Laboratories that inspect silicon wafers want them loaded by machine, not by hand. They need a motorized XY wafer shuttle stage that scans a wafer under the objective, then carries it out to a fixed loader and back. It works in a clean room at 18 to 28 °C, so grease and dust must stay off the wafer.

The stage sits on a microscope carrier 140 mm wide. Screws enter from below by 12 mm at most: M6 on 107 × 127 mm or M5 on 130 × 88 mm, centred on the optical axis. The loader takes 100 to 150 mm wafers at a point 282.5 mm right of the axis and 31 mm in front. Its fork is 4 mm thick, with a 30 mm gap, and reaches 20 mm past the wafer's centre. It needs a signal when Y is in place, and a switch pressed 305 mm right, 72 mm in front and 10 mm below the wafer. The controller drives two-phase stepping motors at 24 V, 0.8 A a phase. Vacuum is 70 kPa below atmosphere.

The maker is a precision milling and sheet-metal shop. It cannot grind guideways and has no budget for casting tooling.

| Need | Target |
|---|---|
| Scan travel, X and Y | 150 mm or more |
| Full motor step in scan | 0.02 mm or less |
| X and Y push at 30 mm/s | 50 N or more |
| Transfer between microscope and loader | 3 s or less, pulling 5 N or more |
| Hold on wafer | 10 N or more |
| Wafer to anything but its support | 2 mm or more |
| Wafer above carrier face | 65 mm or less |
| Depth beside carrier, below its face | 35 mm or less |
| Room round objective, above wafer level | 65 mm radius, wafer only |
| Plan, X and Y centred, wafer out, without leads | 510 × 460 mm |
| Hand load on body, not covers | 100 N |
| Mass | 10 kg or less |
| Yearly volume; cost each | 100; €4,000 |

**Design reasoning**

**Reaching the loader without a longer stage**

The job has two very different motions. Scanning needs 150 mm in each axis, in fine steps. Loading needs one quick reach to a point 282.5 mm from the axis. My first thought is a single long X axis. It would travel from −75 to 282.5 mm, about 358 mm. The X drive I have in mind is 377 mm long with its motor and socket for 156 mm of travel, so the long one would be about 579 mm. The limit is 510 mm.

So I add a third axis, a shuttle on top of the XY stage. X goes to its right-hand limit at 76.5 mm, and the shuttle adds 206 mm. Together they make 282.5 mm.

**Keeping the wafer low**

The shop can't grind ways, so I buy crossed-roller ways 8 mm high: 200 mm long for Y and 250 mm for X. If they stood between flat plates, each axis would have an 8 mm gap. I sink them into both neighbouring plates and leave 1 mm, which saves 14 mm over the two axes. The wafer then sits 57 mm above the carrier. With the same plates and surface-mounted ways it would be 71 mm, over the limit.

The base is tapped for both carrier patterns and is 13 mm thick, so a carrier screw entering 12 mm can't touch the plate above. The middle plate is 9 mm, the top plate 11 mm and the shuttle plate 6 mm. All four are milled from stretched 6061-T6 plate, with the way seats cut last, after the plate has relaxed. In steel these plates alone would pass 12 kg. An opening of 100 × 75 mm lightens the top plate.

A roller cage moves half as far as its plate. For 78 mm of travel each way, plus 6 mm of creep at each end, the cages come out at 110 mm in Y and 160 mm in X. Set screws push one outer rail per axis to take up the play. On the Y axis that rail stands 0.5 mm off its guide bar, so there is room to set it.

**Two drives on the middle plate**

The top plate sweeps over the middle plate with 1 mm between them, so no screw fits there. The X drive sits on the middle plate's rear strip. The Y drive hangs under its left side, beside the carrier, and reaches 29 mm below the carrier's face. Both motors ride on one plate, and the two drives share their blocks, caps, mounts and end plates. That makes 200 a year of each and serves the cost aim.

I choose an 8 mm ball screw with 2 mm lead. At 200 steps a turn, a full step is 0.01 mm; a 5 mm lead would give 0.025 mm and miss the target. The size 11 stepper holds 0.12 N·m at 0.67 A. I count on a third of that at 1,200 rpm, which is 40 mm/s. With 90% efficiency the push is 2π × 0.04 × 0.9 / 0.002 = 113 N. Stall gives three times as much, about 340 N, and I size the nut brackets and stops for that.

Two matched angular-contact bearings fix the screw at the motor end; the tail bearing floats. Limit switches open at 76.5 mm and the hard stops come at 78 mm. Each switch sits on a small sled that slides 1.5 mm either way, to absorb scatter between switches.

**The shuttle**

A third ball screw at 40 mm/s would need 5.2 s for 206 mm. A toothed belt on a 16-tooth pulley moves 32 mm a turn, so 260 rpm covers the distance in about 1.5 s, before acceleration. Half the motor's holding torque on a 5.09 mm radius gives 0.06 / 0.00509 = 11.8 N. The belt also costs less than a screw with its bearings.

One motion after another would still be too slow. At 40 mm/s X takes 1.9 s to its right-hand limit from the centre and 3.8 s from the far end, and the shuttle's 1.5 s would come on top. So the controller starts all three motors together, and X and Y make this run at 60 mm/s. With 0.2 s to speed up and 0.2 s to slow down, X takes 153 / 60 + 0.2 = 2.75 s from the far end, and Y takes (76.5 + 32.5) / 60 + 0.2 = 2.0 s from the rear end. The chuck enters the fork 33.5 mm before its place, so the shuttle waits 40 mm short until Y has arrived. Its last stretch takes 0.5 s and ends at 2.5 s, before X does. If the torque falls as the speed rises, the stage motors keep 0.04 × 1,200 / 1,800 = 0.027 N·m at 1,800 rpm, which is about 75 N of push.

The carriage runs on a bought 14 mm wide miniature rail with two blocks. Under the objective, the motor holds the belt clamp against a hardened 4 mm pin, so the wafer's position depends on a solid stop and not on belt stretch. A rubber buffer stands 2 mm beyond the hand-over place.

The shuttle plate stands on three jack screws, each pulled down by a levelling screw beside it, so the shuttle can be levelled to the optics. At 0.4 N·m an M3 screw pulls 0.4 / (0.2 × 0.003) = 670 N. A 100 N hand on the front left corner tries to lift the rear right jack with about 101 N, so the joint stays closed.

A full-face chuck would block the loader's fork. I use a 27 mm chuck, which leaves 1.5 mm each side in the fork's gap. It stands 7 mm above its arm, so the 4 mm fork passes underneath, and the carriage begins 25 mm behind the wafer's centre, beyond the fork's reach. The recess has about 280 mm² under vacuum: 280 × 0.07 = 20 N. The chuck is turned, hard anodised and then lapped. Air leaves through a bore in the arm.

**Signals, covers and leads**

Two thin vanes under the base shade an optical sensor over the whole Y travel, except at a 1.5 mm slit. Light through the slit tells the loader that Y is in place. A finger on the carriage presses the loader's switch: its tip ends 305 mm right and 72 mm in front of the axis, 7 to 13.5 mm below the wafer.

The shuttle motor stands at the far left, because its box rises above the wafer. The sheet covers and the vanes are laser-cut from 1 mm 5052-H32 and folded where needed, with 1 mm inside bends. The smaller blocks and brackets are milled from 6061-T6. Nothing needs a mould. The motor socket is male with 8 pins, the switch socket female with 10 contacts, and the shuttle socket is a smaller thread, so plugs can't be swapped.

**Building it**

The Y ways go on the base first. The middle plate follows, with its guide bars and Y bed already fitted, and the Y preload is set. The load sensor and X ways come next. Each screw drive is built on the bench and set down complete, then given its switches and socket. The top plate follows and the X preload is set. The shuttle plate arrives with rail, motor, belt and sensors on it. The carriage is screwed to its blocks and belt clamp, and the last covers close the job.

**Check against the brief**

- Scan travel: met, 153 mm between switches. The chuck sits 1.5 mm behind centre, so one Y edge of a 150 mm wafer is reached with no margin.
- Motor step: met, 0.01 mm.
- X and Y push: 113 N calculated at 40 mm/s, before drag. 50 N takes 0.018 of the 0.04 N·m, which leaves 0.022 for the preloaded nut, bearings and ways; their drag and the motor's running torque are to be tested.
- Transfer: 2.75 s calculated from the farthest corner of the scan, with X, Y and the shuttle running together. The motors' torque at 1,800 rpm and the wafer's slanting path into the loader are to be tested. The pull is 11.8 N calculated, to be tested.
- Wafer hold: met, 20 N at 70 kPa.
- Wafer clearance: met, 3 mm over the carriage and belt cover.
- Height and depth: met, 57 mm above and 29 mm below the carrier's face.
- Room round the objective: met, 74 mm with X at its right-hand stop.
- Plan: met, about 450 × 412 mm, or 492 × 412 mm with a 150 mm wafer on the chuck.
- Hand load: the levelling joint holds; sag and way loads at full travel are to be tested.
- Mass: met, 9 kg.
- Clean room: not shown. Covers shield the belt and screws, but the shuttle's rail lies open under the wafer. Its grease must be chosen and particles counted at the wafer. From 18 to 28 °C, plate and screw grow apart by about 0.02 mm, which the floating tail bearing takes.
- Cost: not costed, so €4,000 is unproven until bought parts and shop hours are priced. Stock ways, shared drive pieces, the belt and steppers without encoders serve it.

Some weak spots stay open. Without encoders, a lost step goes unseen until the next limit, so the controller must check its count there. Cages can creep 6 mm before they meet their end stops. Screws into the stage motors and rail blocks engage only about 0.8 of their diameter, because those units allow no more, so they get thread lock. At stall the belt sees 23.6 N, close to my estimate of 26 N for what it can take. Before release the belt's maker must confirm the rating, or the motor's current must come down. The bearing caps are highly stressed, an estimated 171 MPa against a yield of 240. The chuck's anodised face insulates, so the frame wires do not discharge the wafer itself; I must ask the buyer whether it needs a conductive chuck.

design.py (build123d, millimetres) builds the pieces and their assembly, and ends with product, the parts list, where each made piece names the folder of its shop programs. Its other words: bodies: what moves as one, the first standing still; joins: how the copies of a body hold; joints: a tree, each at 0 in the pose drawn; stops: copies that meet at the end of a range; couples: gears, screws, belts and cables; followers: pushed along until they touch; order: each copy with the way it comes from, and how far; show: about six seconds of the product at work; stands: false if it is held, hung or bolted down; mounted: what a wall, door or bench holds; part_of: the larger machine; carries: the load of its use; yearly: how many are made in a year; spec: the ratings, loads, sizes and flows of such a product; harnesses: wires and cables with their ends, holds and runs, cut to length. Part 1 of 3:

FILE: design.py
"""Motorized XY wafer shuttle stage, 6 x 6 inch travel."""
import math

from build123d import *


def grid(xs, ys):
    return [(x, y) for x in xs for y in ys]


def both(size, middle=0):
    return (middle - size, middle + size)


def row(count, pitch, middle=0):
    return [middle + (k - (count - 1) / 2) * pitch for k in range(count)]


def frame(x0, x1, y0, y1, radius=0):
    return [(x0, y0, radius), (x1, y0, radius), (x1, y1, radius), (x0, y1, radius)]


def disc(d, x=0, y=0):
    return frame(*both(d / 2, x), *both(d / 2, y), d / 2)


def shifted(points, x, y):
    return [(u + x, v + y) for u, v in points]


def beside(ways, reach):
    """A strip along each of a pair of ways, from its rollers outward, or inward if reach is negative."""
    return [sorted((way, way + side * reach)) for way, side in zip(ways, (-1, 1))]


# Metric screws by thread size, and the folded sheet
PITCH = {1.6: 0.35, 2: 0.4, 2.5: 0.45, 3: 0.5, 4: 0.7, 5: 0.8, 6: 1, 12: 1, 16: 1, 35: 1}
CLEAR = {2: 2.4, 2.5: 2.9, 3: 3.4, 4: 4.5}
COUNTERBORE = {2.5: 5.2, 3: 6, 4: 8}
CAP_HEAD = {1.6: 3, 2: 3.8, 2.5: 4.5, 3: 5.5, 4: 7}
SUNK_HEAD = {2.5: 4.7, 3: 6.72}
SHEET, BEND_R, SEAM = 1, 1, 0.5
FOLD = SHEET + BEND_R

# The stack; x = y = 0 is the microscope's axis
BASE_Z, BASE_T, MID_T, TOP_T, DECK_T, GAP = 29, 13, 9, 11, 6, 1
MID_Z = BASE_Z + BASE_T + GAP
TOP_Z = MID_Z + MID_T + GAP
DECK_Z = TOP_Z + TOP_T
DECK_TOP = DECK_Z + DECK_T
LEFT, RIGHT, FRONT, TOP_REAR = -155, 150, -104, 102
TRAVEL, LIMIT = 78, 76.5  # each way to the hard stop, and to where the limit switch is set to open

# Crossed-roller ways, size 3 (VR3, CRW3): holes at 25, tapped M4 and counterbored for M3
WAY_W, WAY_H, WAY_RAIL_W, ROLLER_D, WAY_RELIEF = 18, 8, 8.3, 3, 0.5
WAY_HOLE, WAY_PITCH, WAY_SINK, WAY_THREAD = 5.5, 25, 3.1, 6
CAGE_SPARE = 6  # a cage may creep so far either way before it meets its end stop
Y_WAY_L, Y_WAY_XS, Y_WAY_SEAT = 200, (-83, 82.5), 5  # the right way stands off its bar, so its preload can be set
X_WAY_L, X_WAY_YS, X_WAY_SEAT = 250, (-84, 56), 1
Y_WAY_Z, X_WAY_Z = BASE_Z + BASE_T - Y_WAY_SEAT, MID_Z + MID_T - X_WAY_SEAT
Y_WAY_ROW, X_WAY_ROW = row(Y_WAY_L // WAY_PITCH, WAY_PITCH), row(X_WAY_L // WAY_PITCH, WAY_PITCH)
Y_INNER_SCREWS = grid((Y_WAY_XS[0] + WAY_HOLE, Y_WAY_XS[1] - WAY_HOLE), Y_WAY_ROW)
Y_OUTER_SCREWS = grid((Y_WAY_XS[0] - WAY_HOLE, Y_WAY_XS[1] + WAY_HOLE), Y_WAY_ROW)
X_INNER_SCREWS = grid(X_WAY_ROW, (X_WAY_YS[0] + WAY_HOLE, X_WAY_YS[1] - WAY_HOLE))
X_OUTER_SCREWS = grid(X_WAY_ROW, (X_WAY_YS[0] - WAY_HOLE, X_WAY_YS[1] + WAY_HOLE))
Y_SHOULDERS = (Y_WAY_XS[0] + WAY_W / 2, Y_WAY_XS[1] - WAY_W / 2)
Y_GROOVES = [both(WAY_W / 2 + GAP, x) for x in Y_WAY_XS]
X_SEATS = [(X_WAY_YS[0] - WAY_W / 2 - GAP, X_WAY_YS[0] + WAY_W / 2), (X_WAY_YS[1] - WAY_W / 2, X_WAY_YS[1] + WAY_W / 2 + GAP)]
X_GROOVES = [both(WAY_W / 2 + GAP, X_WAY_YS[0]), (X_WAY_YS[1] - WAY_W / 2 - GAP, X_WAY_YS[1] + WAY_W / 2)]
Y_GROOVE_DEEP, X_GROOVE_DEEP = Y_WAY_Z + WAY_H - MID_Z, X_WAY_Z + WAY_H - TOP_Z
Y_OUTER_RELIEFS, X_OUTER_RELIEFS = (beside(ways, WAY_W / 2 + GAP) for ways in (Y_WAY_XS, X_WAY_YS))  # each plate clears the other's rail
Y_INNER_RELIEFS, X_INNER_RELIEFS = (beside(ways, -WAY_W / 2 - GAP) for ways in (Y_WAY_XS, X_WAY_YS))
Y_OUTER_SINK, X_OUTER_SINK, TOP_SINK = 3.8, 2.4, 3.2
X_PRELOAD = grid(X_WAY_ROW, [X_GROOVE_DEEP - 2.5])

# Guide bars: shoulders of the outer Y rails
BAR_W, BAR_T, BAR_SINK = 14, 10, 4.2
BAR_X = (WAY_W + BAR_W) / 2 - Y_WAY_XS[0]
BAR_SCREWS, BAR_DOWELS, DOWEL_D, DOWEL_HOLE, DOWEL_L = row(5, 42.5), both(73), 3, 2.98, 16
DOWEL_SLIP, BAR_SPARE = 3.1, (0, 22.5)  # a bar slips over its dowels and is pushed outward against them
Y_PRELOAD = grid([*Y_WAY_ROW[1:-1], *both(92)], [7])

# A screw drive in its own frame: x along the screw to the motor, y away from the stage, z away from the seat
DRIVE_L, SEAT, ROOF, DRIVE_BACK = 267, -12, 18, 32
X_DRIVE_AT, Y_DRIVE_AT = (152, 123, MID_Z + MID_T - SEAT), (-133.5, -167, MID_Z - BAR_T + SEAT)
DRIVES = [Location(X_DRIVE_AT), Plane(Y_DRIVE_AT, x_dir=(0, -1, 0), z_dir=(0, 0, -1)).location]
SCREW_D, LEAD, THREAD_L, JOURNAL_D, SHAFT_D, SCREW_TIP = 8, 2, 187, 6, 5, -13
BEARING_D, BEARING_W, BEARING_LIP, LOCK_L, COLLAR_D, COLLAR_L = 15, 5, 13, 8, 8.5, 5
NUT_D, NUT_L, NUT_FLANGE = 14, 16, 4
NUT_SCREWS = grid(both(10.5 * math.cos(math.radians(30))), both(10.5 * math.sin(math.radians(30))))
BLOCK_L, BLOCK_W, BLOCK_STEP, RIDGE_W, BLOCK_SINK = 45, 40, 6, 20, 3.5
TAIL_L, TAIL_TOP = 12, 11
WINDOW_X, PILOT_D, SPIGOT_L, THROAT_D = (-32, -5), 22, 3, 17.5
WINDOW, SPIGOT_D = frame(*WINDOW_X, -9, 12, 4.5), PILOT_D - 0.03
CAP_T, CAP, CAP_SCREWS = 5, frame(*both(11), *both(11.5), 3.5), grid(both(7), both(7.5))
SEAT_DEEP = 2 * BEARING_W - 0.2  # the cap clamps the outer rings, its screws at 0.4 N m
CAP_X = SEAT_DEEP - BLOCK_L - 2 * BEARING_W
STOP_X, CHEEK_Y = CAP_X - CAP_T, 12  # the block's cheeks beside the cap are the hard stop
BOSS_L, BOSS_H, CAM_Y, CAM_R, TAB_L, TAB_T, TAB_Y = 10, 21, 13, 2, 24, 5, (-53, -14.5)  # the nut bracket's boss
BRACKET = [(-TAB_L / 2, TAB_Y[0], 3), (TAB_L / 2, TAB_Y[0], 3), (TAB_L / 2, TAB_Y[1], 0), (BOSS_L / 2, TAB_Y[1], 2.1),
           (BOSS_L / 2, CAM_Y, CAM_R), (-BOSS_L / 2, CAM_Y, CAM_R), (-BOSS_L / 2, TAB_Y[1], 2.1), (-TAB_L / 2, TAB_Y[1], 0)]
NUT_X = STOP_X - TRAVEL - TAB_L / 2
TAIL_X = NUT_X - TRAVEL - (TAB_L + TAIL_L) / 2
TAB_SCREWS, TAB_TOP = grid(both(9), [-47.5]), TAB_T - BOSS_H / 2
BOSS = [(-BOSS_L / 2, -16, 1), (BOSS_L / 2, -16, 1), *BRACKET[4:6]]
BLOCK_SCREWS, TAIL_SCREWS = grid([-38], both(14.5)), grid([0], both(14.5))
SEAT_SCREWS = BLOCK_SCREWS + shifted(TAIL_SCREWS, TAIL_X, 0)
COUPLING_D, COUPLING_L, COUPLING_X = 16, 20, -11.5
COUPLING_SCREWS, KEY_HOLE = grid(both(7), [5]), 4.5  # a key reaches each clamp screw through the block's ridge
MOUNT_W, MOUNT_T, MOUNT_SCREWS = 40, 10, grid(both(15.5), [0])
MOTOR_W, MOTOR_L, MOTOR_SCREWS, MOTOR_SINK = 28, 51, grid(both(11.5), both(11.5)), 4  # NEMA 11
MOTOR_CORNER, MOTOR_THREAD, MOTOR_SHAFT = 2.5, (2.5, 2.5), 20
CAN_D, CAN_BORE, CAN_L, CAN_FLANGE, CAN_SCREWS = 39.5, 37, 68, 3.5, grid(both(16.5), both(16.5))
CAN_DEEP, CAN_THREAD, CAN_THREAD_L, CAN_SLOT = 56, 35, 10, frame(-3, 3, 32, 50, 2.5)  # M35 x 1; the leads' slot
LID_L, LID_SPIGOT, LID_RELIEF, LID_BORE, LID_FLOOR = 9, 8, (33.6, 2), 30, 3
LID_EDGE, LID_SEAM, LID_START = 1, 0.3, 0.7  # chamfers
LEAD_BAR_L, LEAD_BAR_W, LEAD_BAR_T, LEAD_BAR_SCREWS = 85, 24, 7, grid([5], both(8))
LEAD_WAY, LEAD_WAY_DEEP = frame(-8, 70, -4, 4, 3.5), 5.5
END_T, END_FOOT, END_SCREWS = 5, SEAT - MID_T, grid((-11, 17), [SEAT - MID_T / 2])
END_PLATE = frame(-17, DRIVE_BACK + SHEET, END_FOOT, ROOF + SHEET, 1.5)
END_SET_SCREWS = grid([-END_T / 2], (-14, 20.5))
LEDGE_L, LEDGE = 8, frame(-10, 0, 12, ROOF)  # carries the X cover
SOCKET_Y, SOCKET_D, SOCKET_L, SOCKET_THREAD = 2, 18, 18, 16  # M16 x 1
X_COVER_SCREWS = grid((-35, -262), [-5.5])
Y_COVER_POSTS = grid((-44.5, -258), [-17.5])  # clear of the cover's bend
SWITCH_T, SWITCH_HOLES, SWITCH_HINGE = 5.8, grid(both(3.25), [0]), (-5.4, 5.3, 0)
SWITCH_XS, SWITCH_Y = both(TRAVEL - 2, NUT_X), CAM_Y + 11.75  # the roller ends midway between switching and its stop
SWITCHES = [Location((x, SWITCH_Y, SEAT + SWITCH_T / 2), turn) for x, turn in zip(SWITCH_XS, ((0, 0, 180), (180, 0, 0)))]
SLED_L, SLED_W, SLED_T, SLED_SET, SLED_SLOTS = 26, 9, 2.5, 1.5, grid(both(10), [0])  # a switch's sled sets it toward the cam
SLED, SLED_SLOT_L = frame(*both(SLED_L / 2), *both(SLED_W / 2), 2.5), CLEAR[2] + 2 * SLED_SET
SLED_POCKETS = [frame(*both(SLED_L / 2 + 0.1, x), SWITCH_Y - SLED_W / 2 - SLED_SET, DRIVE_BACK + 4, 2.5) for x in SWITCH_XS]
SWITCH_SCREWS, SLED_SCREWS = ([p for x in SWITCH_XS for p in shifted(holes, x, SWITCH_Y)] for holes in (SWITCH_HOLES, SLED_SLOTS))
FRAME_EARTH, TAG_T = (-250, -15), 0.8
TIE_H, TIE_REACH, DRIVE_TIES = 3, 6, grid((-47, -101, -191, -240), [26])
BED_X, BED_Y, BED_REBATE = (-DRIVE_L, -32.5), (-24.5, DRIVE_BACK), (21.5, 1.5)  # under the middle plate
BED = [(BED_X[0], BED_Y[0], 0), (BED_X[1], BED_Y[0], 0), (BED_X[1], -BLOCK_W / 2, 3.5), (-2, -BLOCK_W / 2, 0), (-2, BED_Y[1], 0),
       (BED_X[0], BED_Y[1], 0)]  # its nose carries the motor block and the lid
Y_LID_SCREWS = grid(row(3, 75, -159), [28])


def on_drive(axis, points):
    """Points of a drive's frame in the stage's plan."""
    return [tuple(round(v, 3) for v in (DRIVES[axis] * Pos(*p)).position)[:2] for p in points]


# Covers of the drives
COVER_X, COVER_HOLE = (-DRIVE_L + 0.2, -2), 3.2
SLOPE_Y, SLOPE_ANGLE, SLOPE_L = -12, 50, 19
X_COVER_REAR = grid(row(3, 115, -134), [SEAT - 3])
X_COVER_PATH = [(DRIVE_BACK + SHEET / 2, SEAT - 6), (DRIVE_BACK + SHEET / 2, ROOF + SHEET / 2), (SLOPE_Y, ROOF + SHEET / 2),
                (SLOPE_Y - SLOPE_L * math.cos(math.radians(SLOPE_ANGLE)), ROOF + SHEET / 2 - SLOPE_L * math.sin(math.radians(SLOPE_ANGLE)))]
Y_COVER_Y, Y_COVER_LIP, Y_COVER_RIM = (-26.5, 47.5), -4, SEAT - BAR_T + BED_REBATE[1]
Y_COVER_TABS, GROMMET_AT, GROMMET_D, GROMMET_BORE = (33.5, 28), (39.5, -7), 8, 5
LINK_SLIT = both(2.25, GROMMET_AT[0])  # lets the cover pass over the wired link
Y_LID = [(COVER_X[0], BED_REBATE[0] + 0.5, 0), (BED_X[1] + 1, BED_REBATE[0] + 0.5, 0.5), (BED_X[1] + 1, Y_COVER_Y[0], 0),
         (COVER_X[1], Y_COVER_Y[0], 1), (COVER_X[1], Y_COVER_Y[1], 1), (COVER_X[0], Y_COVER_Y[1], 1)]

# Base plate, tapped for several microscopes: their screws come from below and enter 12 at most
BASE_X, BASE_Y, EAR_X, EAR_Y = 91, 103, 52.5, -113
BASE = [(-BASE_X, EAR_Y, 0), (-EAR_X, EAR_Y, 0), (-EAR_X, -BASE_Y, 3.5), (EAR_X, -BASE_Y, 3.5), (EAR_X, EAR_Y, 0),
        (BASE_X, EAR_Y, 0), (BASE_X, BASE_Y, 3), (-BASE_X, BASE_Y, 3)]
OPENING_D, LOBE_D, LOBE_Y = 78, 28, 32.5
BASE_M5 = grid(both(34), both(54)) + grid(both(65), both(44)) + grid(both(41), [-22]) + grid(both(24), (-38.5, -77))
BASE_M5 += grid(both(47), both(68.5))
BASE_M6 = grid(both(53.5), both(63.5))
BASE_DIMPLES, BASE_SPARES = grid(both(75.5), both(88)), grid([-85], (18, 36))
X_TAB_SCREWS, Y_TAB_SCREWS = (on_drive(axis, shifted(TAB_SCREWS, NUT_X, 0)) for axis in (0, 1))
TAB_SEAT = TAB_L + 0.1  # the pocket's walls key the tab against the screw's thrust
Y_TAB_POCKET = frame(-BASE_X - 8, Y_DRIVE_AT[0] - TAB_Y[0] + 0.5, *both(TAB_SEAT / 2, Y_DRIVE_AT[1] - NUT_X), 3.5)
X_TAB_POCKET = frame(*both(TAB_SEAT / 2, X_DRIVE_AT[0] + NUT_X), X_DRIVE_AT[1] + TAB_Y[0] - 0.5, TOP_REAR + 8, 3.5)
Y_TAB_DEEP, X_TAB_DEEP = Y_DRIVE_AT[2] + BOSS_H / 2 - BASE_Z, X_DRIVE_AT[2] + TAB_TOP - TOP_Z

# Middle and top plates
MID_STEP, MID_REAR = (X_DRIVE_AT[0] - DRIVE_L, Y_DRIVE_AT[1] + DRIVE_L), X_DRIVE_AT[1] + DRIVE_BACK
MIDDLE = [(LEFT, FRONT, 0), (RIGHT, FRONT, 0), (RIGHT, MID_REAR, 0), (MID_STEP[0], MID_REAR, 0), (*MID_STEP, 5.5), (LEFT, MID_STEP[1], 0)]
LINK_HOLE, LINK_HOLE_D, ACCESSORY_SCREW = (-104, 147), 9, [(133, -98)]
FRONT_HOLES = grid((*both(37.5), *both(45.5)), [3])
X_SLED_POCKETS = [[(x + X_DRIVE_AT[0], y + X_DRIVE_AT[1], r) for x, y, r in pocket] for pocket in SLED_POCKETS]
TOP = frame(LEFT, RIGHT, FRONT, TOP_REAR)
TOP_OPENING = frame(*both(50), -50, 25, 6)  # saves weight

# Load-position sensor: two vanes shade its beam over the whole Y travel, but for the slit between them
VANE_X, VANE_BAR_L, VANE_BAR_T, VANE_BAR_SCREWS, VANE_REACH = 83, 194, 5, grid([0], both(92.5)), 16
LONG_VANE, SHORT_VANE = ((-32, 80), (-24.5, 18, 60.5)), ((-80, -33.5), (-72, -55))  # ends, screws; even about the middle
POST_AT, POST_T, POST_L, POST_H = (111.5, 0), 10, 60, 32
POST_SCREWS, POST_SINK, POST_SPARES = grid([0], both(20)), 5.5, grid([0], (-10, 10, 24))
POST_KEY_HOLES = [(y - POST_AT[1], z - BAR_T) for y, z in Y_PRELOAD if abs(y - POST_AT[1]) < POST_L / 2]  # to the preload screws
PIN_ROOM, GLAND_THREAD = (10, 5), 6  # round the sensor's pins; M6
BEAM_Z = BASE_Z - VANE_BAR_T - SHEET / 2 - MID_Z
SENSOR_SCREWS, SENSOR_FOOT = both(9.5), 3
LOAD_Y = (LONG_VANE[0][0] + SHORT_VANE[0][1]) / 2 - POST_AT[1]

# Shuttle plate
DECK_LEFT, DECK_FRONT, DECK_REAR, DECK_R = -200, -99, 84, 5
DECK = [(DECK_LEFT, DECK_FRONT, 0), (RIGHT, DECK_FRONT, 0), (RIGHT, DECK_REAR, DECK_R), (DECK_LEFT, DECK_REAR, DECK_R)]
RECESS, RECESS_DEEP, GROOVE = frame(-151, 146, -84.5, -12.5, 3.5), 1.5, frame(-113, 127, 2.5, 13, 5)
LEVEL_SCREWS = [(-139.5, 6.5, 0), (141, -53.5, RECESS_DEEP), (143, 60, 0)]  # x, y, depth of the seat
JACK_SCREWS = [(-146.5, 6.5), (141, -60), (136, 58)]
JACK_PAD_D, JACK_PAD_T, JACK_SEAT = 6, 1.5, 6.1  # hardened pads under the jacks; the levelling screws take 0.4 N m

# Profile rail, wide miniature size 14, and its blocks
RAIL_Y, RAIL_X, RAIL_W, RAIL_H, RAIL_SINK, RAIL_HOLES = 35, (-146, RIGHT), 14, 5.5, 3.2, row(10, 30, 4)
RUNNER_L, RUNNER_W, RUNNER_H, RUNNER_XS, RUNNER_HOLES = 31.5, 25, 9, (83.5, 115.5), grid(both(5), both(9.5))

# Carriage, with a centre chuck for wafers of 100 to 150 mm: the loader's fork passes round it
CARRIAGE_Z, CARRIAGE_T, CARRIAGE_SINK = DECK_TOP + RUNNER_H, 4, 1.5
CARRIAGE = [(68, -61.5, 1), (119.5, -61.5, 1), (119.5, -42.5, 5.5), (181, -42.5, 1), (181, 61, 7), (68, 61, 1)]
CARRIAGE_SCREWS, CARRIAGE_HOLE = [p for x in RUNNER_XS for p in shifted(RUNNER_HOLES, x, RAIL_Y)], (105, 8)
CHUCK_X, CHUCK_Y, CHUCK_D, CHUCK_T, CHUCK_PORT = 206, 1.5, 27, 7, 2.2
CHUCK_RECESS, CHUCK_DEEP, PAD_D, PAD_BORE, PAD_GAP = 21.5, 0.5, 14, 6.5, 2.5
CHUCK_SCREWS = [(9 * math.cos(math.radians(a)), 9 * math.sin(math.radians(a))) for a in (0, 120, 240)]
RING_BORE, RING_CORD, RING_GROOVE, RING_DEEP = 6, 1.5, 2.1, 1.15
ARM_L, ARM_T, ARM_SCREWS, ARM_SINK, ARM_PORT = 50, 8, grid((-45.5, -31), both(8.75)), 3.5, 4.2
ARM = [(-ARM_L, -CHUCK_D / 2, 0), *frame(*both(CHUCK_D / 2), *both(CHUCK_D / 2), 13.4)[1:3], (-ARM_L, CHUCK_D / 2, 0)]
STROKE = (-CHUCK_X, 2)  # from the steel stop under the objective to the buffer just past the hand-over place
FINGER_AT, FINGER_L, FINGER_W, FINGER_T, FINGER_SCREWS = (150, -39.5), 78.5, 6, 6.5, grid((7, 19.5), [0])
FINGER = frame(0, FINGER_L, *both(FINGER_W / 2))[:3] + [(26, FINGER_W / 2, 3.5), (26, 9, 1), (0, 9, 1)]  # the wide root
FLAG_AT, FLAG_W, FLAG_L, FLAG_DROP, FLAG_SCREWS = (101.5, 63.5), 5.5, 14, 12, grid([0], (-5, -11))
FLAG_POCKET = frame(*both(3.1, FLAG_AT[0]), 47, 68, 3)
TUBE_D, TUBE_CLIPS = 4, grid((84, 126), [CHUCK_Y])  # clips under the carriage

# Shuttle drive: a GT2 belt at 8 N a strand
BELT_Y, BELT_Z, BELT_W, BELT_T, PULLEY_X, IDLER_X = -74, DECK_TOP + 3.5, 6, 0.63, -176, 128
BELT_PITCH, WHEEL_TEETH, WHEEL_D, WHEEL_FACE, IDLER_D, IDLER_H = 2, 16, 9.68, 7, 13, 8.5
BELT_L = 2 * (IDLER_X - PULLEY_X) + BELT_PITCH * WHEEL_TEETH
PULLEY_D, PULLEY_ENDS, HUB_SCREW, PULLEY_WELL = 13, (-10.5, 4.5), 3, 15
HUB_Z = BELT_Z + PULLEY_ENDS[0]
BELT_WAY = frame(PULLEY_X - 3.5, RECESS[0][0] + 5, *both(7, BELT_Y), 3.5)  # clears the belt's edge from the pulley to the recess
PANCAKE_D, PANCAKE_L, PANCAKE_SHAFT, PANCAKE_RISE, WASHER_T = 36, 19.5, 16, 10, 0.5  # round NEMA 14
LUG_PITCH, LUG_W, LUG_T, LUG_ANGLE = 43.8, 6.5, 2, 32.5
MOTOR_POSTS = [(PULLEY_X + r * math.cos(math.radians(LUG_ANGLE)), BELT_Y - r * math.sin(math.radians(LUG_ANGLE))) for r in both(LUG_PITCH / 2)]
IDLER_FOOT, IDLER_ARM, IDLER_SLOTS, IDLER_SLOT_L = 7, (8, 11.5), grid((-21, -10), [-15]), 7.4
IDLER_BRACKET = [(-27, -19, 1), (3.4, -19, 1), (3.4, 4, 3), (-4, 4, 3), (-4, -11, 3.5), (-27, -11, 1)]
IDLER_STEP, IDLER_GAP = frame(-36, -4, -28, 13), frame(-36, 13, -11, 13)
CLAMP_AT, CLAMP_L, CLAMP_Y, CLAMP_H, CLAMP_STEP = (99, -58), 16, (-17.5, 4), 9, (-3.5, 4)
CLAMP_SCREWS, CLAMP_SLOT, CLAMP_THROAT = grid(both(3.5), [0]), 0.8, BELT_Z + BELT_W / 2 + 0.3 - CARRIAGE_Z
CLAMP_JAW = BELT_Y + WHEEL_D / 2 - CLAMP_AT[1]
TOOTH_D, CLAMP_TEETH = 1.3, grid(row(7, BELT_PITCH), [CLAMP_JAW - 0.15])
PINCH_Z, PINCH_RELIEF = -6, frame(*both(2.5), CLAMP_JAW + 0.1, CLAMP_JAW + 3, 1.1)  # the set screw's tap runs out short of the grooved jaw
STOP_D, STOP_HOLE, STOP_L, BUFFER_D, BUFFER_H = 4, 3.98, 12, 6, 7  # the motor holds the clamp against the stop pin during a scan
STOP_AT = (CLAMP_AT[0] + STROKE[0] - (CLAMP_L + STOP_D) / 2, BELT_Y)
BUFFER_AT = (CLAMP_AT[0] + STROKE[1] + (CLAMP_L + BUFFER_D) / 2, BELT_Y)

# Shuttle covers and wiring
BOX_X, BOX_Y, BOX_H = (DECK_LEFT, -152), (DECK_FRONT, 48), 30
BOX_POSTS = [(-170.5, 41), (-157.5, -35), (-194.5, -52)]  # clear of the bends
PORT_AT, PORT_Z, PORT_D, PORT_L, PORT_THREAD = (-194.5, 19), 14, 14, 12, 12  # M12 x 1
PORT_NOTCH, BELT_NOTCH, TUBE_Z = (*both(7.5, PORT_AT[1]), PORT_Z + 7.5, 7), (-85, -59.5, 14, 1), 7  # sides, height, radius
PORT_T, PORT_W, PORT_H, PORT_SCREWS = 8, 22, 24, grid([0], both(7.5))
GUARD_X, GUARD_REAR, GUARD_H, GUARD_POSTS = (BOX_X[1] + 0.5, 147), -65, 12, [(-156.5, -63), (140, -89)]
GUARD_TONGUE = [(-156.5, -80, 0), (GUARD_X[0], -80, 0), (GUARD_X[0], -60, 0), (-159.5, -60, 0), (-159.5, -64.5, 0),
                (-156.5, -70, 0)]  # on a post beside the motor
STANDOFF_D, STANDOFF_STUD, STANDOFF_THREAD = 2.5, 6, 5
HOOD_FRONT, HOOD_T, HOOD_H, HOOD_SCREWS = 49, 2, 6.5, grid([-194.5] + row(4, 82.5, 21), [81])
HOOD_WALL = 71
HOOD = [(DECK_LEFT, HOOD_FRONT, 0), (RIGHT, HOOD_FRONT, 0), *DECK[2:]]
HOOD_SLOT, HOOD_HOLES = frame(-114.5, 123.5, *both(1.6, FLAG_AT[1]), 1.5), {7: LEVEL_SCREWS[2], 3.4: JACK_SCREWS[2]}
BOARD, BOARD_T, BOARD_SCREWS = frame(-132, 122, 49, 69, 3), 1.6, [(-127, 52.5), (-5, 57), (117, 57)]
BOARD_POCKET, WIRE_WAY = frame(-187, 123, 48, 70, 3.5), frame(-187, -177, 32, 60, 3.5)
BOARD_DEEP, END_SENSORS = 3, [(FLAG_AT[0] + end, FLAG_AT[1]) for end in STROKE]
BOARD_PINS = {"+5V": "red", "GND": "black", "HOME": "white", "OUT": "yellow"}
BOX_TIE, DECK_EARTH = (-180, -28), (-162, 36)


def facing(way, level, points):
    """Places on the face that looks along way ("+x" to "-z"); the points give the other two axes."""
    k, sign = "xyz".index(way[1]), int(way[0] + "1")
    return [Plane((*p[:k], level, *p[k:2]), z_dir=[sign * (n == k) for n in range(3)]).location for p in points]


def rounded(corners):
    """A face from its corners: x, y, radius."""
    with BuildSketch() as face:
        Polygon(*[c[:2] for c in corners], align=None)
        for x, y, radius in corners:
            if radius:
                fillet(face.vertices().sort_by_distance((x, y, 0))[0], radius)
    return face.sketch


def strip(path):
    """The section of a folded sheet from its middle line."""
    with BuildSketch() as section:
        with BuildLine():
            FilletPolyline(*path, radius=BEND_R + SHEET / 2)
        trace(line_width=SHEET)
    return section.sketch


UP, DOWN = (Align.CENTER, Align.CENTER, Align.MIN), (Align.CENTER, Align.CENTER, Align.MAX)


def sunk(d, depth):
    Cylinder(d / 2, depth, align=DOWN, mode=Mode.SUBTRACT)


def tapped(d, depth):
    """A blind thread and its tap drill."""
    sunk(d, depth)
    sunk(d - PITCH[d], depth + 1.6 * PITCH[d])


def counterbored(d, sink):
    CounterBoreHole(CLEAR[d] / 2, COUNTERBORE[d] / 2, sink)


def countersunk(d):
    CounterSinkHole(CLEAR[d] / 2, SUNK_HEAD[d] / 2, counter_sink_angle=90)


def channels(level, deep, xs=((LEFT, RIGHT),), ys=((EAR_Y, MID_REAR),)):
    """Straight cuts right across a plate."""
    with BuildSketch() as strips:
        add([rounded(frame(*x, *y)) for x, y in grid(xs, ys)])
    extrude(Pos(0, 0, level) * strips.sketch, deep, mode=Mode.SUBTRACT)


# The XY stage

def make_base_plate():
    with BuildPart() as plate:
        extrude(rounded(BASE), BASE_T)
        with BuildSketch():
            Circle(OPENING_D / 2)
            with Locations((0, LOBE_Y)):
                Circle(LOBE_D / 2)
        extrude(amount=BASE_T, mode=Mode.SUBTRACT)
        channels(BASE_T, -Y_WAY_SEAT, xs=beside(Y_SHOULDERS, WAY_W))  # seats of the inner Y rails
        channels(BASE_T, -Y_WAY_SEAT - WAY_RELIEF, xs=Y_OUTER_RELIEFS)
        channels(BASE_T, -Y_WAY_SEAT - WAY_RELIEF, ys=[(EAR_Y, -BASE_Y)])
        extrude(rounded(Y_TAB_POCKET), Y_TAB_DEEP, mode=Mode.SUBTRACT)
        with Locations(facing("+z", BASE_T - Y_WAY_SEAT, Y_INNER_SCREWS)):
            tapped(3, WAY_THREAD)
        for d, points in {6: BASE_M6, 5: BASE_M5, 3: Y_TAB_SCREWS + BASE_SPARES + shifted(VANE_BAR_SCREWS, VANE_X, 0)}.items():
            with Locations(points):
                Hole(d / 2)
        with Locations(facing("-z", 0, BASE_DIMPLES)):
            sunk(9, 3)
    return plate.part


def make_middle_plate():
    with BuildPart() as plate:
        extrude(rounded(MIDDLE), MID_T)
        channels(0, Y_GROOVE_DEEP, xs=Y_GROOVES)
        channels(0, Y_GROOVE_DEEP + WAY_RELIEF, xs=Y_INNER_RELIEFS)
        channels(MID_T, -X_WAY_SEAT, ys=X_SEATS)
        channels(MID_T, -X_WAY_SEAT - WAY_RELIEF, ys=X_OUTER_RELIEFS)
        with BuildSketch(Plane.XY.offset(MID_T)):
            add([rounded(pocket) for pocket in X_SLED_POCKETS])
        extrude(amount=-SLED_T, mode=Mode.SUBTRACT)
        for d, sink, points in ((4, Y_OUTER_SINK, Y_OUTER_SCREWS), (3, POST_SINK, shifted(POST_SCREWS, *POST_AT))):
            with Locations(facing("+z", MID_T, points)):
                counterbored(d, sink)
        with Locations(facing("+z", MID_T - X_WAY_SEAT, X_INNER_SCREWS)):
            tapped(3, WAY_THREAD)
        with Locations(grid((*both(BAR_X), Y_DRIVE_AT[0]), BAR_SCREWS) + on_drive(0, SEAT_SCREWS)):
            Hole(4 / 2)
        with Locations(grid(both(BAR_X), BAR_DOWELS)):
            Hole(DOWEL_HOLE / 2)
        with Locations(facing("-z", 0, ACCESSORY_SCREW)):
            CounterBoreHole(3 / 2, COUNTERBORE[3] / 2, TOP_SINK)
        with Locations(LINK_HOLE):
            Hole(LINK_HOLE_D / 2)
        with Locations(facing("+z", MID_T - SLED_T, on_drive(0, SLED_SCREWS))):
            tapped(2, 4.2)
        with Locations(facing("+z", MID_T, on_drive(0, DRIVE_TIES + [FRAME_EARTH]))):
            tapped(2.5, 5.2)
        with Locations(facing("-y", FRONT, FRONT_HOLES)):
            tapped(3, 6)
        with Locations(facing("-x", MID_STEP[0], shifted(END_SCREWS, X_DRIVE_AT[1], -END_FOOT))):
            tapped(3, 7)
        with Locations(facing("+y", MID_REAR, shifted(X_COVER_REAR, X_DRIVE_AT[0], -END_FOOT))):
            tapped(2.5, 5)
    return plate.part


def make_top_plate():
    with BuildPart() as plate:
        extrude(rounded(TOP), TOP_T)
        channels(0, X_GROOVE_DEEP, ys=X_GROOVES)
        channels(0, X_GROOVE_DEEP + WAY_RELIEF, ys=X_INNER_RELIEFS)
        extrude(rounded(TOP_OPENING), TOP_T, mode=Mode.SUBTRACT)
        extrude(rounded(X_TAB_POCKET), X_TAB_DEEP, mode=Mode.SUBTRACT)
        for d, sink, points in ((4, X_OUTER_SINK, X_OUTER_SCREWS), (3, TOP_SINK, X_TAB_SCREWS)):
            with Locations(facing("+z", TOP_T, points)):
                counterbored(d, sink)
        with Locations(facing("+z", TOP_T, JACK_SCREWS)):
            sunk(JACK_SEAT, JACK_PAD_T)
        with Locations(LEVEL_SCREWS):
            Hole(3 / 2)
        with Locations(GUARD_POSTS[-1]):  # room for the post's stud
            Hole(CLEAR[3] / 2)
        with Locations(facing("-y", FRONT, X_PRELOAD)):
            sunk(3, X_GROOVES[0][0] - FRONT)
    return plate.part


def make_guide_bar():
    with BuildPart() as bar:
        Box(BAR_W, -2 * FRONT, BAR_T, align=UP)
        with Locations(facing("-z", 0, grid([0], BAR_SCREWS))):
            counterbored(4, BAR_SINK)
        with Locations(grid([0], BAR_DOWELS)):
            Hole(DOWEL_SLIP / 2)
        with Locations(BAR_SPARE):
            Hole(3 / 2)
        with Locations(facing("+x", BAR_W / 2, Y_PRELOAD)):
            Hole(3 / 2)
    return bar.part


def make_vane_bar():
    with BuildPart() as bar:
        Box(BAR_W, VANE_BAR_L, VANE_BAR_T, align=UP)
        with Locations(facing("-z", 0, VANE_BAR_SCREWS)):
            counterbored(3, TOP_SINK)
        with Locations(grid([0], LONG_VANE[1] + SHORT_VANE[1])):
            Hole(2.5 / 2)
    return bar.part


def vane_outlines(ends, screws):
    """The blade, and the slots that set the load position."""
    return frame(-BAR_W / 2, VANE_REACH, *ends, 0.5), [frame(-1.5, 1.5, *both(2.5, y), 1.4) for y in screws]


def vane(outline, slots):
    with BuildPart() as blade:
        with BuildSketch():
            add(rounded(outline))
            add([rounded(slot) for slot in slots], mode=Mode.SUBTRACT)
        extrude(amount=SHEET)
    return blade.part


def make_long_vane():
    return vane(*vane_outlines(*LONG_VANE))


def make_short_vane():
    return vane(*vane_outlines(*SHORT_VANE))


def make_sensor_bracket():
    with BuildPart() as bracket:
        Box(POST_T, POST_L, POST_H, align=DOWN)
        with Locations(facing("+z", 0, POST_SCREWS) + facing("-x", -POST_T / 2, grid(SENSOR_SCREWS, [BEAM_Z]))):
            tapped(3, 7)
        with Locations(facing("-z", -POST_H, POST_SPARES)):
            tapped(4, 7)
        with Locations(facing("-x", -POST_T / 2, [(0, BEAM_Z)])):  # the sensor's pins and cable
            CounterBoreHole(GLAND_THREAD / 2, PIN_ROOM[0] / 2, PIN_ROOM[1])
        with Locations(facing("+x", 0, POST_KEY_HOLES)):
            Hole(CLEAR[3] / 2)
    return bracket.part


# The screw drives

def bearing_stand(x0, x1, top, screws):
    """A block on the drive's seat, with a ridge round the bearings and a counterbored step at each side."""
    with BuildPart() as stand:
        for width, height in ((BLOCK_W, BLOCK_STEP), (RIDGE_W, top)):
            with BuildSketch(Plane.XY.offset(SEAT)):
                add(rounded(frame(x0, x1, *both(width / 2))))
            extrude(amount=height - SEAT)
        with Locations(facing("+z", BLOCK_STEP, screws)):
            counterbored(4, BLOCK_SINK)
    return stand.part


def make_motor_block():
    with BuildPart() as block:
        add(bearing_stand(-BLOCK_L, 0, ROOF, BLOCK_SCREWS))
        with BuildSketch(Plane.XY.offset(SEAT)):
            add([rounded(frame(STOP_X, -BLOCK_L, *sides)) for sides in beside(both(CHEEK_Y), BLOCK_W / 2 - CHEEK_Y)])
        extrude(amount=BLOCK_STEP - SEAT)
        with BuildSketch(Plane.YZ):  # centres the motor mount
            Circle(SPIGOT_D / 2)
        extrude(amount=SPIGOT_L)
        with BuildSketch(Plane.XZ):  # room for the coupling
            add(rounded(WINDOW))
        extrude(amount=BLOCK_W / 2, both=True, mode=Mode.SUBTRACT)
        with Locations(facing("+x", SPIGOT_L, [(0, 0)])):
            sunk(THROAT_D, SPIGOT_L - WINDOW_X[1] + 5)
        with Locations(facing("-x", -BLOCK_L, [(0, 0)])):
            CounterBoreHole(BEARING_LIP / 2, BEARING_D / 2, SEAT_DEEP)
        with Locations(facing("-x", -BLOCK_L, CAP_SCREWS)):
            tapped(3, 6)
        with Locations(facing("+x", 0, MOUNT_SCREWS)):
            sunk(CLEAR[4], -WINDOW_X[1])
        with Locations(facing("+z", ROOF, shifted(COUPLING_SCREWS, COUPLING_X, 0))):
            sunk(KEY_HOLE, ROOF)
        with Locations((*X_COVER_SCREWS[0], ROOF), (*Y_COVER_POSTS[0], BLOCK_STEP)):
            tapped(2.5, 7)
    return block.part


def make_bearing_cap():
    with BuildPart() as cap:
        extrude(rounded(CAP), CAP_T)
        Hole(BEARING_LIP / 2)
        with Locations(facing("+z", CAP_T, CAP_SCREWS)):
            countersunk(3)
    return cap.part


def make_tail_block():
    with BuildPart() as block:
        add(bearing_stand(*both(TAIL_L / 2), TAIL_TOP, TAIL_SCREWS))
        with Locations(facing("+x", 0, [(0, 0)])):
            Hole(BEARING_D / 2)
    return block.part


def nut_bracket():
    """The boss takes the ball nut and works the limit switches; the tab meets the hard stops."""
    with BuildPart() as bracket:
        for outline, height in ((BRACKET, TAB_T), (BOSS, BOSS_H)):
            with BuildSketch(Plane.XY.offset(-BOSS_H / 2)):
                add(rounded(outline))
            extrude(amount=height)
        with Locations(facing("+x", 0, [(0, 0)])):
            Hole((NUT_D + 0.5) / 2)
        with Locations(facing("+x", 0, NUT_SCREWS)):
            Hole(3 / 2)
    return bracket.part


def make_x_nut_bracket():
    with BuildPart() as bracket:
        add(nut_bracket())
        with Locations(TAB_SCREWS):
            Hole(3 / 2)
    return bracket.part


def make_y_nut_bracket():
    with BuildPart() as bracket:
        add(nut_bracket())
        with Locations(TAB_SCREWS):
            Hole(CLEAR[3] / 2)
    return bracket.part


def make_switch_sled():
    with BuildPart() as sled:
        with BuildSketch():
            add(rounded(SLED))
            with Locations(SLED_SLOTS):
                SlotOverall(SLED_SLOT_L, CLEAR[2], rotation=90, mode=Mode.SUBTRACT)
        extrude(amount=-SLED_T)
        with Locations(SWITCH_HOLES):
            Hole(1.6 / 2)
    return sled.part


def make_end_plate():
    with BuildPart() as plate:
        with BuildSketch(Plane.YZ):
            add(rounded(END_PLATE))
        extrude(amount=-END_T)
        with BuildSketch(Plane.YZ):
            add(rounded(LEDGE))
        extrude(amount=LEDGE_L)
        with Locations(facing("-x", -END_T, [(SOCKET_Y, 0)])):
            Hole(SOCKET_THREAD / 2)
        with Locations(facing("-x", -END_T, END_SCREWS)):
            counterbored(3, TOP_SINK)
        with Locations(shifted(X_COVER_SCREWS[1:], DRIVE_L, 0)):
            Hole(2.5 / 2)
        with Locations(facing("+z", ROOF + SHEET, END_SET_SCREWS)):
            tapped(2, 4.6)
    return plate.part


def make_motor_mount():
    with BuildPart() as mount:
        Box(MOUNT_W, MOUNT_W, MOUNT_T, align=UP)
        Hole(PILOT_D / 2)
        with Locations(facing("-z", 0, MOTOR_SCREWS)):
            counterbored(2.5, MOTOR_SINK)
        for d, points in ((4, MOUNT_SCREWS), (3, CAN_SCREWS)):
            with Locations(points):
                Hole(d / 2)
        with Locations(facing("+x", MOUNT_W / 2, [(v, u) for u, v in LEAD_BAR_SCREWS])):
            tapped(3, 5)
    return mount.part


def make_motor_can():
    with BuildPart() as can:
        Box(MOUNT_W, MOUNT_W, CAN_FLANGE, align=UP)
        Cylinder(CAN_D / 2, CAN_L, align=UP)
        with Locations((0, 0, CAN_L)):
            CounterBoreHole((CAN_THREAD - PITCH[CAN_THREAD]) / 2, CAN_THREAD / 2, CAN_THREAD_L)
        Cylinder(CAN_BORE / 2, CAN_DEEP, align=UP, mode=Mode.SUBTRACT)
        with Locations(CAN_SCREWS):
            Hole(CLEAR[3] / 2)
        with BuildSketch(Plane.YZ):
            add(rounded(CAN_SLOT))
        extrude(amount=CAN_D / 2, mode=Mode.SUBTRACT)
    return can.part


def make_can_cap():
    with BuildPart() as cap:
        Cylinder(CAN_D / 2, LID_L, align=UP)
        chamfer(cap.edges().sort_by(Axis.Z)[-1], LID_EDGE)
        chamfer(cap.edges().sort_by(Axis.Z)[0], LID_SEAM)
        Cylinder(LID_RELIEF[0] / 2, LID_RELIEF[1], align=DOWN)
        with Locations((0, 0, -LID_SPIGOT)):
            Cylinder(CAN_THREAD / 2, LID_SPIGOT - LID_RELIEF[1], align=UP)
        chamfer(cap.edges().sort_by(Axis.Z)[0], LID_START)
        with Locations(facing("-z", -LID_SPIGOT, [(0, 0)])):
            sunk(LID_BORE, LID_SPIGOT + LID_L - LID_FLOOR)
    return cap.part


def make_lead_cover():
    with BuildPart() as bar:
        extrude(rounded(frame(0, LEAD_BAR_L, *both(LEAD_BAR_W / 2))), LEAD_BAR_T)
        extrude(rounded(LEAD_WAY), LEAD_WAY_DEEP, mode=Mode.SUBTRACT)
        with Locations(facing("+z", LEAD_BAR_T, LEAD_BAR_SCREWS)):
            counterbored(3, TOP_SINK)
    return bar.part


def make_y_bed():
    with BuildPart() as bed:
        extrude(rounded(BED), -BAR_T)
        with BuildSketch(Plane.XY.offset(-BAR_T)):  # seat of the lid
            add(rounded(BED))
            add(rounded(frame(*BED_X, BED_Y[0], BED_REBATE[0])), mode=Mode.SUBTRACT)
        extrude(amount=BED_REBATE[1], mode=Mode.SUBTRACT)
        for pocket in SLED_POCKETS:
            extrude(rounded(pocket), -SLED_T, mode=Mode.SUBTRACT)
        with Locations(facing("+z", -SLED_T, SLED_SCREWS)):
            tapped(2, 4)
        with Locations([(Y_DRIVE_AT[1] - y, 0) for y in BAR_SCREWS]):
            counterbored(4, BAR_SINK)
        for d, depth, points in ((4, 7.1, SEAT_SCREWS), (2.5, 6, DRIVE_TIES), (2.5, 7, Y_COVER_POSTS[1:])):
            with Locations(points):
                tapped(d, depth)
        with Locations(Y_LID_SCREWS):
            Hole(2.5 / 2)
        with Locations(facing("-x", BED_X[0], shifted(END_SCREWS, 0, -SEAT))):
            tapped(3, 7)
    return bed.part


def make_x_cover():
    with BuildPart() as cover:
        with BuildSketch(Plane.YZ.offset(COVER_X[0])):
            add(strip(X_COVER_PATH))
        extrude(amount=COVER_X[1] - COVER_X[0], dir=(1, 0, 0))
        with Locations(facing("+z", ROOF + SHEET, X_COVER_SCREWS) + facing("+y", DRIVE_BACK + SHEET, X_COVER_REAR)):
            sunk(COVER_HOLE, SHEET)
    return cover.part


def make_y_cover():
    (x0, x1), (y0, y1), half = COVER_X, Y_COVER_Y, SHEET / 2
    with BuildPart() as cover:
        with BuildSketch(Plane.YZ.offset(x0)):
            add(strip([(y0 + half, Y_COVER_LIP), (y0 + half, ROOF + half), (y1 - half, ROOF + half), (y1 - half, Y_COVER_RIM + SEAM)]))
        extrude(amount=x1 - x0, dir=(1, 0, 0))
        with BuildSketch(Plane.XY.offset(Y_COVER_RIM + SEAM)):  # end tabs, folded from the outer wall
            add(strip([(x0 - FOLD + half, Y_COVER_TABS[0]), (x0 - FOLD + half, y1 - half),
                       (x1 + FOLD - half, y1 - half), (x1 + FOLD - half, Y_COVER_TABS[1])]))
        extrude(amount=ROOF - FOLD - Y_COVER_RIM - SEAM, dir=(0, 0, 1))
        with Locations(facing("-x", x0 - FOLD, [GROMMET_AT])):
            sunk(GROMMET_D, SHEET)
        with BuildSketch(Plane.YZ.offset(x0 - FOLD)):
            add(rounded(frame(*LINK_SLIT, Y_COVER_RIM, GROMMET_AT[1])))
        extrude(amount=SHEET, mode=Mode.SUBTRACT)
        with Locations(Y_COVER_POSTS):
            Hole(COVER_HOLE / 2)
    return cover.part


def make_y_lid():
    with BuildPart() as lid:
        extrude(rounded(Y_LID), SHEET)
        with Locations(Y_LID_SCREWS):
            Hole(CLEAR[2.5] / 2)
    return lid.part


# The shuttle

def make_shuttle_plate():
    threads = {2: HOOD_SCREWS + BOARD_SCREWS, 2.5: BOX_POSTS + MOTOR_POSTS + GUARD_POSTS + [BOX_TIE, DECK_EARTH],
               3: grid(RAIL_HOLES, [RAIL_Y]) + JACK_SCREWS + [BUFFER_AT] + shifted(IDLER_SLOTS, IDLER_X, BELT_Y)}
    with BuildPart() as plate:
        extrude(rounded(DECK), -DECK_T)
        for outline, depth in ((RECESS, RECESS_DEEP), (BELT_WAY, RECESS_DEEP), (GROOVE, RECESS_DEEP),
                               (BOARD_POCKET, BOARD_DEEP), (WIRE_WAY, BOARD_DEEP)):
            extrude(rounded(outline), -depth, mode=Mode.SUBTRACT)
        for d, points in {**threads, CLEAR[3]: LEVEL_SCREWS, STOP_HOLE: [STOP_AT], PULLEY_WELL: [(PULLEY_X, BELT_Y)]}.items():
            with Locations(points):
                Hole(d / 2)
        with Locations(facing("-z", -DECK_T, shifted(PORT_SCREWS, *PORT_AT))):
            countersunk(3)
    return plate.part


def make_carriage():
    threads = {2: shifted(FLAG_SCREWS, *FLAG_AT), 2.5: shifted(FINGER_SCREWS, *FINGER_AT) + TUBE_CLIPS + [CARRIAGE_HOLE],
               3: shifted(ARM_SCREWS, CHUCK_X, CHUCK_Y)}
    with BuildPart() as carriage:
        extrude(rounded(CARRIAGE), -CARRIAGE_T)
        extrude(rounded(FLAG_POCKET), -SHEET, mode=Mode.SUBTRACT)
        with Locations(CARRIAGE_SCREWS):
            counterbored(3, CARRIAGE_SINK)
        with Locations(shifted(CLAMP_SCREWS, *CLAMP_AT)):
            countersunk(2.5)
        for d, points in threads.items():
            with Locations(points):
                Hole(d / 2)
    return carriage.part


def make_chuck_arm():
    with BuildPart() as arm:
        extrude(rounded(ARM), -ARM_T)
        for d, points in ((3, ARM_SCREWS), (2.5, CHUCK_SCREWS)):
            with Locations(facing("-z", -ARM_T, points)):
                counterbored(d, ARM_SINK)
        sunk(CHUCK_PORT, ARM_T / 2)
        with Locations(facing("-x", -ARM_L, [(0, -ARM_T / 2)])):  # M5 port and air bore
            sunk(5, 5)
            sunk(ARM_PORT, ARM_L + 1.5)
    return arm.part


def make_chuck():
    with BuildPart() as chuck:
        Cylinder(CHUCK_D / 2, CHUCK_T, align=UP)
        with BuildSketch(Plane.XY.offset(CHUCK_T)):  # the wafer seals on the rim and rests on four pads
            Circle(CHUCK_RECESS / 2)
            Circle(PAD_D / 2, mode=Mode.SUBTRACT)
            Circle(PAD_BORE / 2)
            Rectangle(PAD_D + 2, PAD_GAP)
            Rectangle(PAD_GAP, PAD_D + 2)
        extrude(amount=-CHUCK_DEEP, mode=Mode.SUBTRACT)
        Hole(CHUCK_PORT / 2)
        with BuildSketch():
            Circle(RING_BORE / 2 + RING_GROOVE)
            Circle(RING_BORE / 2, mode=Mode.SUBTRACT)
        extrude(amount=RING_DEEP, mode=Mode.SUBTRACT)
        with Locations(facing("-z", 0, CHUCK_SCREWS)):
            tapped(2.5, 4.2)
    return chuck.part


def make_finger():
    with BuildPart() as finger:
        extrude(rounded(FINGER), -FINGER_T)
        with Locations(FINGER_SCREWS):
            Hole(CLEAR[2.5] / 2)
    return finger.part


def make_flag():
    with BuildPart() as flag:
        with BuildSketch(Plane.YZ):
            add(strip([(-FLAG_L, 0), (0, 0), (0, -FLAG_DROP)]))
        extrude(amount=FLAG_W / 2, both=True)
        with Locations(FLAG_SCREWS):
            Hole(CLEAR[2] / 2)
    return flag.part

def make_belt_clamp():
    with BuildPart() as clamp:
        extrude(rounded(frame(*both(CLAMP_L / 2), *CLAMP_Y)), -CLAMP_STEP[1])
        extrude(rounded(frame(*both(CLAMP_L / 2), CLAMP_Y[0], CLAMP_STEP[0])), -CLAMP_H)
        with Locations((0, CLAMP_JAW, CLAMP_THROAT)):
            Box(CLAMP_L, CLAMP_SLOT, CLAMP_H, align=(Align.CENTER, Align.MIN, Align.MAX), mode=Mode.SUBTRACT)
        with Locations(facing("-z", -CLAMP_H, CLAMP_TEETH)):  # grooves take the belt's teeth
            sunk(TOOTH_D, CLAMP_H + CLAMP_THROAT)
        with Locations(CLAMP_SCREWS):
            Hole(2.5 / 2)
        with BuildSketch(Plane.XY.offset(CLAMP_THROAT - 1)):
            add(rounded(PINCH_RELIEF))
        extrude(amount=-CLAMP_H, mode=Mode.SUBTRACT)
        with Locations(facing("+y", CLAMP_STEP[0], [(0, PINCH_Z)])):  # a nylon-tipped screw presses the belt into the grooves
            sunk(3, CLAMP_STEP[0] - CLAMP_JAW - 2)
    return clamp.part


def make_idler_bracket():
    with BuildPart() as bracket:
        extrude(rounded(IDLER_BRACKET), IDLER_ARM[1])
        with BuildSketch(Plane.XY.offset(IDLER_FOOT)):
            add(rounded(IDLER_STEP))
        extrude(amount=IDLER_ARM[1], mode=Mode.SUBTRACT)
        extrude(rounded(IDLER_GAP), IDLER_ARM[0], mode=Mode.SUBTRACT)
        with BuildSketch():  # slots tighten the belt
            with Locations(IDLER_SLOTS):
                SlotOverall(IDLER_SLOT_L, CLEAR[3])
        extrude(amount=IDLER_FOOT, mode=Mode.SUBTRACT)
        Hole(3 / 2)
    return bracket.part


def make_socket_block():
    with BuildPart() as block:
        Box(PORT_T, PORT_W, PORT_H, align=UP)
        with Locations(facing("-x", 0, [(0, PORT_Z)])):
            Hole(PORT_THREAD / 2)
        with Locations(facing("-z", 0, PORT_SCREWS)):
            tapped(3, 7)
    return block.part


def make_motor_box():
    (x0, x1), (y0, y1), half, top = BOX_X, BOX_Y, SHEET / 2, BOX_H + SHEET / 2
    with BuildPart() as box:
        with BuildSketch(Plane.XZ.offset(-y0 - FOLD)):
            add(strip([(x0 + half, SEAM), (x0 + half, top), (x1 - half, top), (x1 - half, SEAM)]))
        extrude(amount=y1 - y0 - 2 * FOLD, dir=(0, 1, 0))
        with BuildSketch(Plane.YZ.offset(x0 + FOLD)):
            add(strip([(y0 + half, SEAM), (y0 + half, top), (y1 - half, top), (y1 - half, SEAM)]))
        extrude(amount=x1 - x0 - 2 * FOLD, dir=(1, 0, 0))
        with BuildSketch(Plane.XY.offset(SEAM)):  # the walls run on to close the corners
            add([rounded(frame(x, x + SHEET, y0, y1)) for x in (x0, x1 - SHEET)])
            add([rounded(frame(x0 + SHEET + SEAM, x1 - SHEET - SEAM, y, y + SHEET)) for y in (y0, y1 - SHEET)])
        extrude(amount=BOX_H - BEND_R - SEAM)
        for x, notch in ((x0, PORT_NOTCH), (x1 - SHEET, BELT_NOTCH)):
            with BuildSketch(Plane.YZ.offset(x)):
                add(rounded(frame(*notch[:2], -BOX_H, *notch[2:])))
                with Locations((CHUCK_Y, TUBE_Z)):
                    Circle(GROMMET_D / 2)
            extrude(amount=SHEET, mode=Mode.SUBTRACT)
        with Locations(BOX_POSTS + MOTOR_POSTS):
            Hole(CLEAR[2.5] / 2)
    return box.part


def make_belt_cover():
    (x0, x1), half, top = GUARD_X, SHEET / 2, GUARD_H + SHEET / 2
    with BuildPart() as cover:
        with BuildSketch(Plane.YZ.offset(x0)):
            add(strip([(DECK_FRONT + half, SEAM), (DECK_FRONT + half, top), (GUARD_REAR, top)]))
        extrude(amount=x1 - FOLD - x0, dir=(1, 0, 0))
        with BuildSketch(Plane.XZ.offset(-GUARD_REAR)):
            add(strip([(x0, top), (x1 - half, top), (x1 - half, SEAM)]))
        extrude(amount=GUARD_REAR - DECK_FRONT - FOLD, dir=(0, -1, 0))
        with BuildSketch(Plane.XY.offset(GUARD_H)):
            add(rounded(GUARD_TONGUE))
        extrude(amount=SHEET)
        with Locations(GUARD_POSTS):
            Hole(CLEAR[2.5] / 2)
    return cover.part


def make_sensor_cover():
    with BuildPart() as cover:
        extrude(rounded(HOOD), HOOD_H)
        extrude(rounded(frame(DECK_LEFT, RIGHT, HOOD_FRONT, HOOD_WALL)), HOOD_H - HOOD_T, mode=Mode.SUBTRACT)
        extrude(rounded(HOOD_SLOT), HOOD_H, mode=Mode.SUBTRACT)
        with Locations(HOOD_SCREWS):
            Hole(CLEAR[2] / 2)
        for d, point in HOOD_HOLES.items():  # for the keys that level the plate; the jack's
            with Locations(point):
                Hole(d / 2)
    return cover.part


def make_sensor_board():
    with BuildPart() as board:
        extrude(rounded(BOARD), BOARD_T)
        with Locations(BOARD_SCREWS):
            Hole(2.2 / 2)
    return board.part


# Bought parts

def turned(*steps):
    """A round part from its steps: diameter, from z, to z."""
    with BuildPart() as part:
        for d, z0, z1 in steps:
            with Locations((0, 0, (z0 + z1) / 2)):
                Cylinder(d / 2, abs(z1 - z0))
    return part.part


def make_sleeve(bore, *steps):
    with BuildPart() as sleeve:
        add(turned(*steps))
        Hole(bore / 2)
    return sleeve.part


def hexagon(across, z, height, mode=Mode.ADD):
    extrude(Pos(0, 0, z) * Face(Wire.make_polygon([Vector(0, across / math.sqrt(3)).rotate(Axis.Z, 60 * k) for k in range(6)])), height, mode=mode)
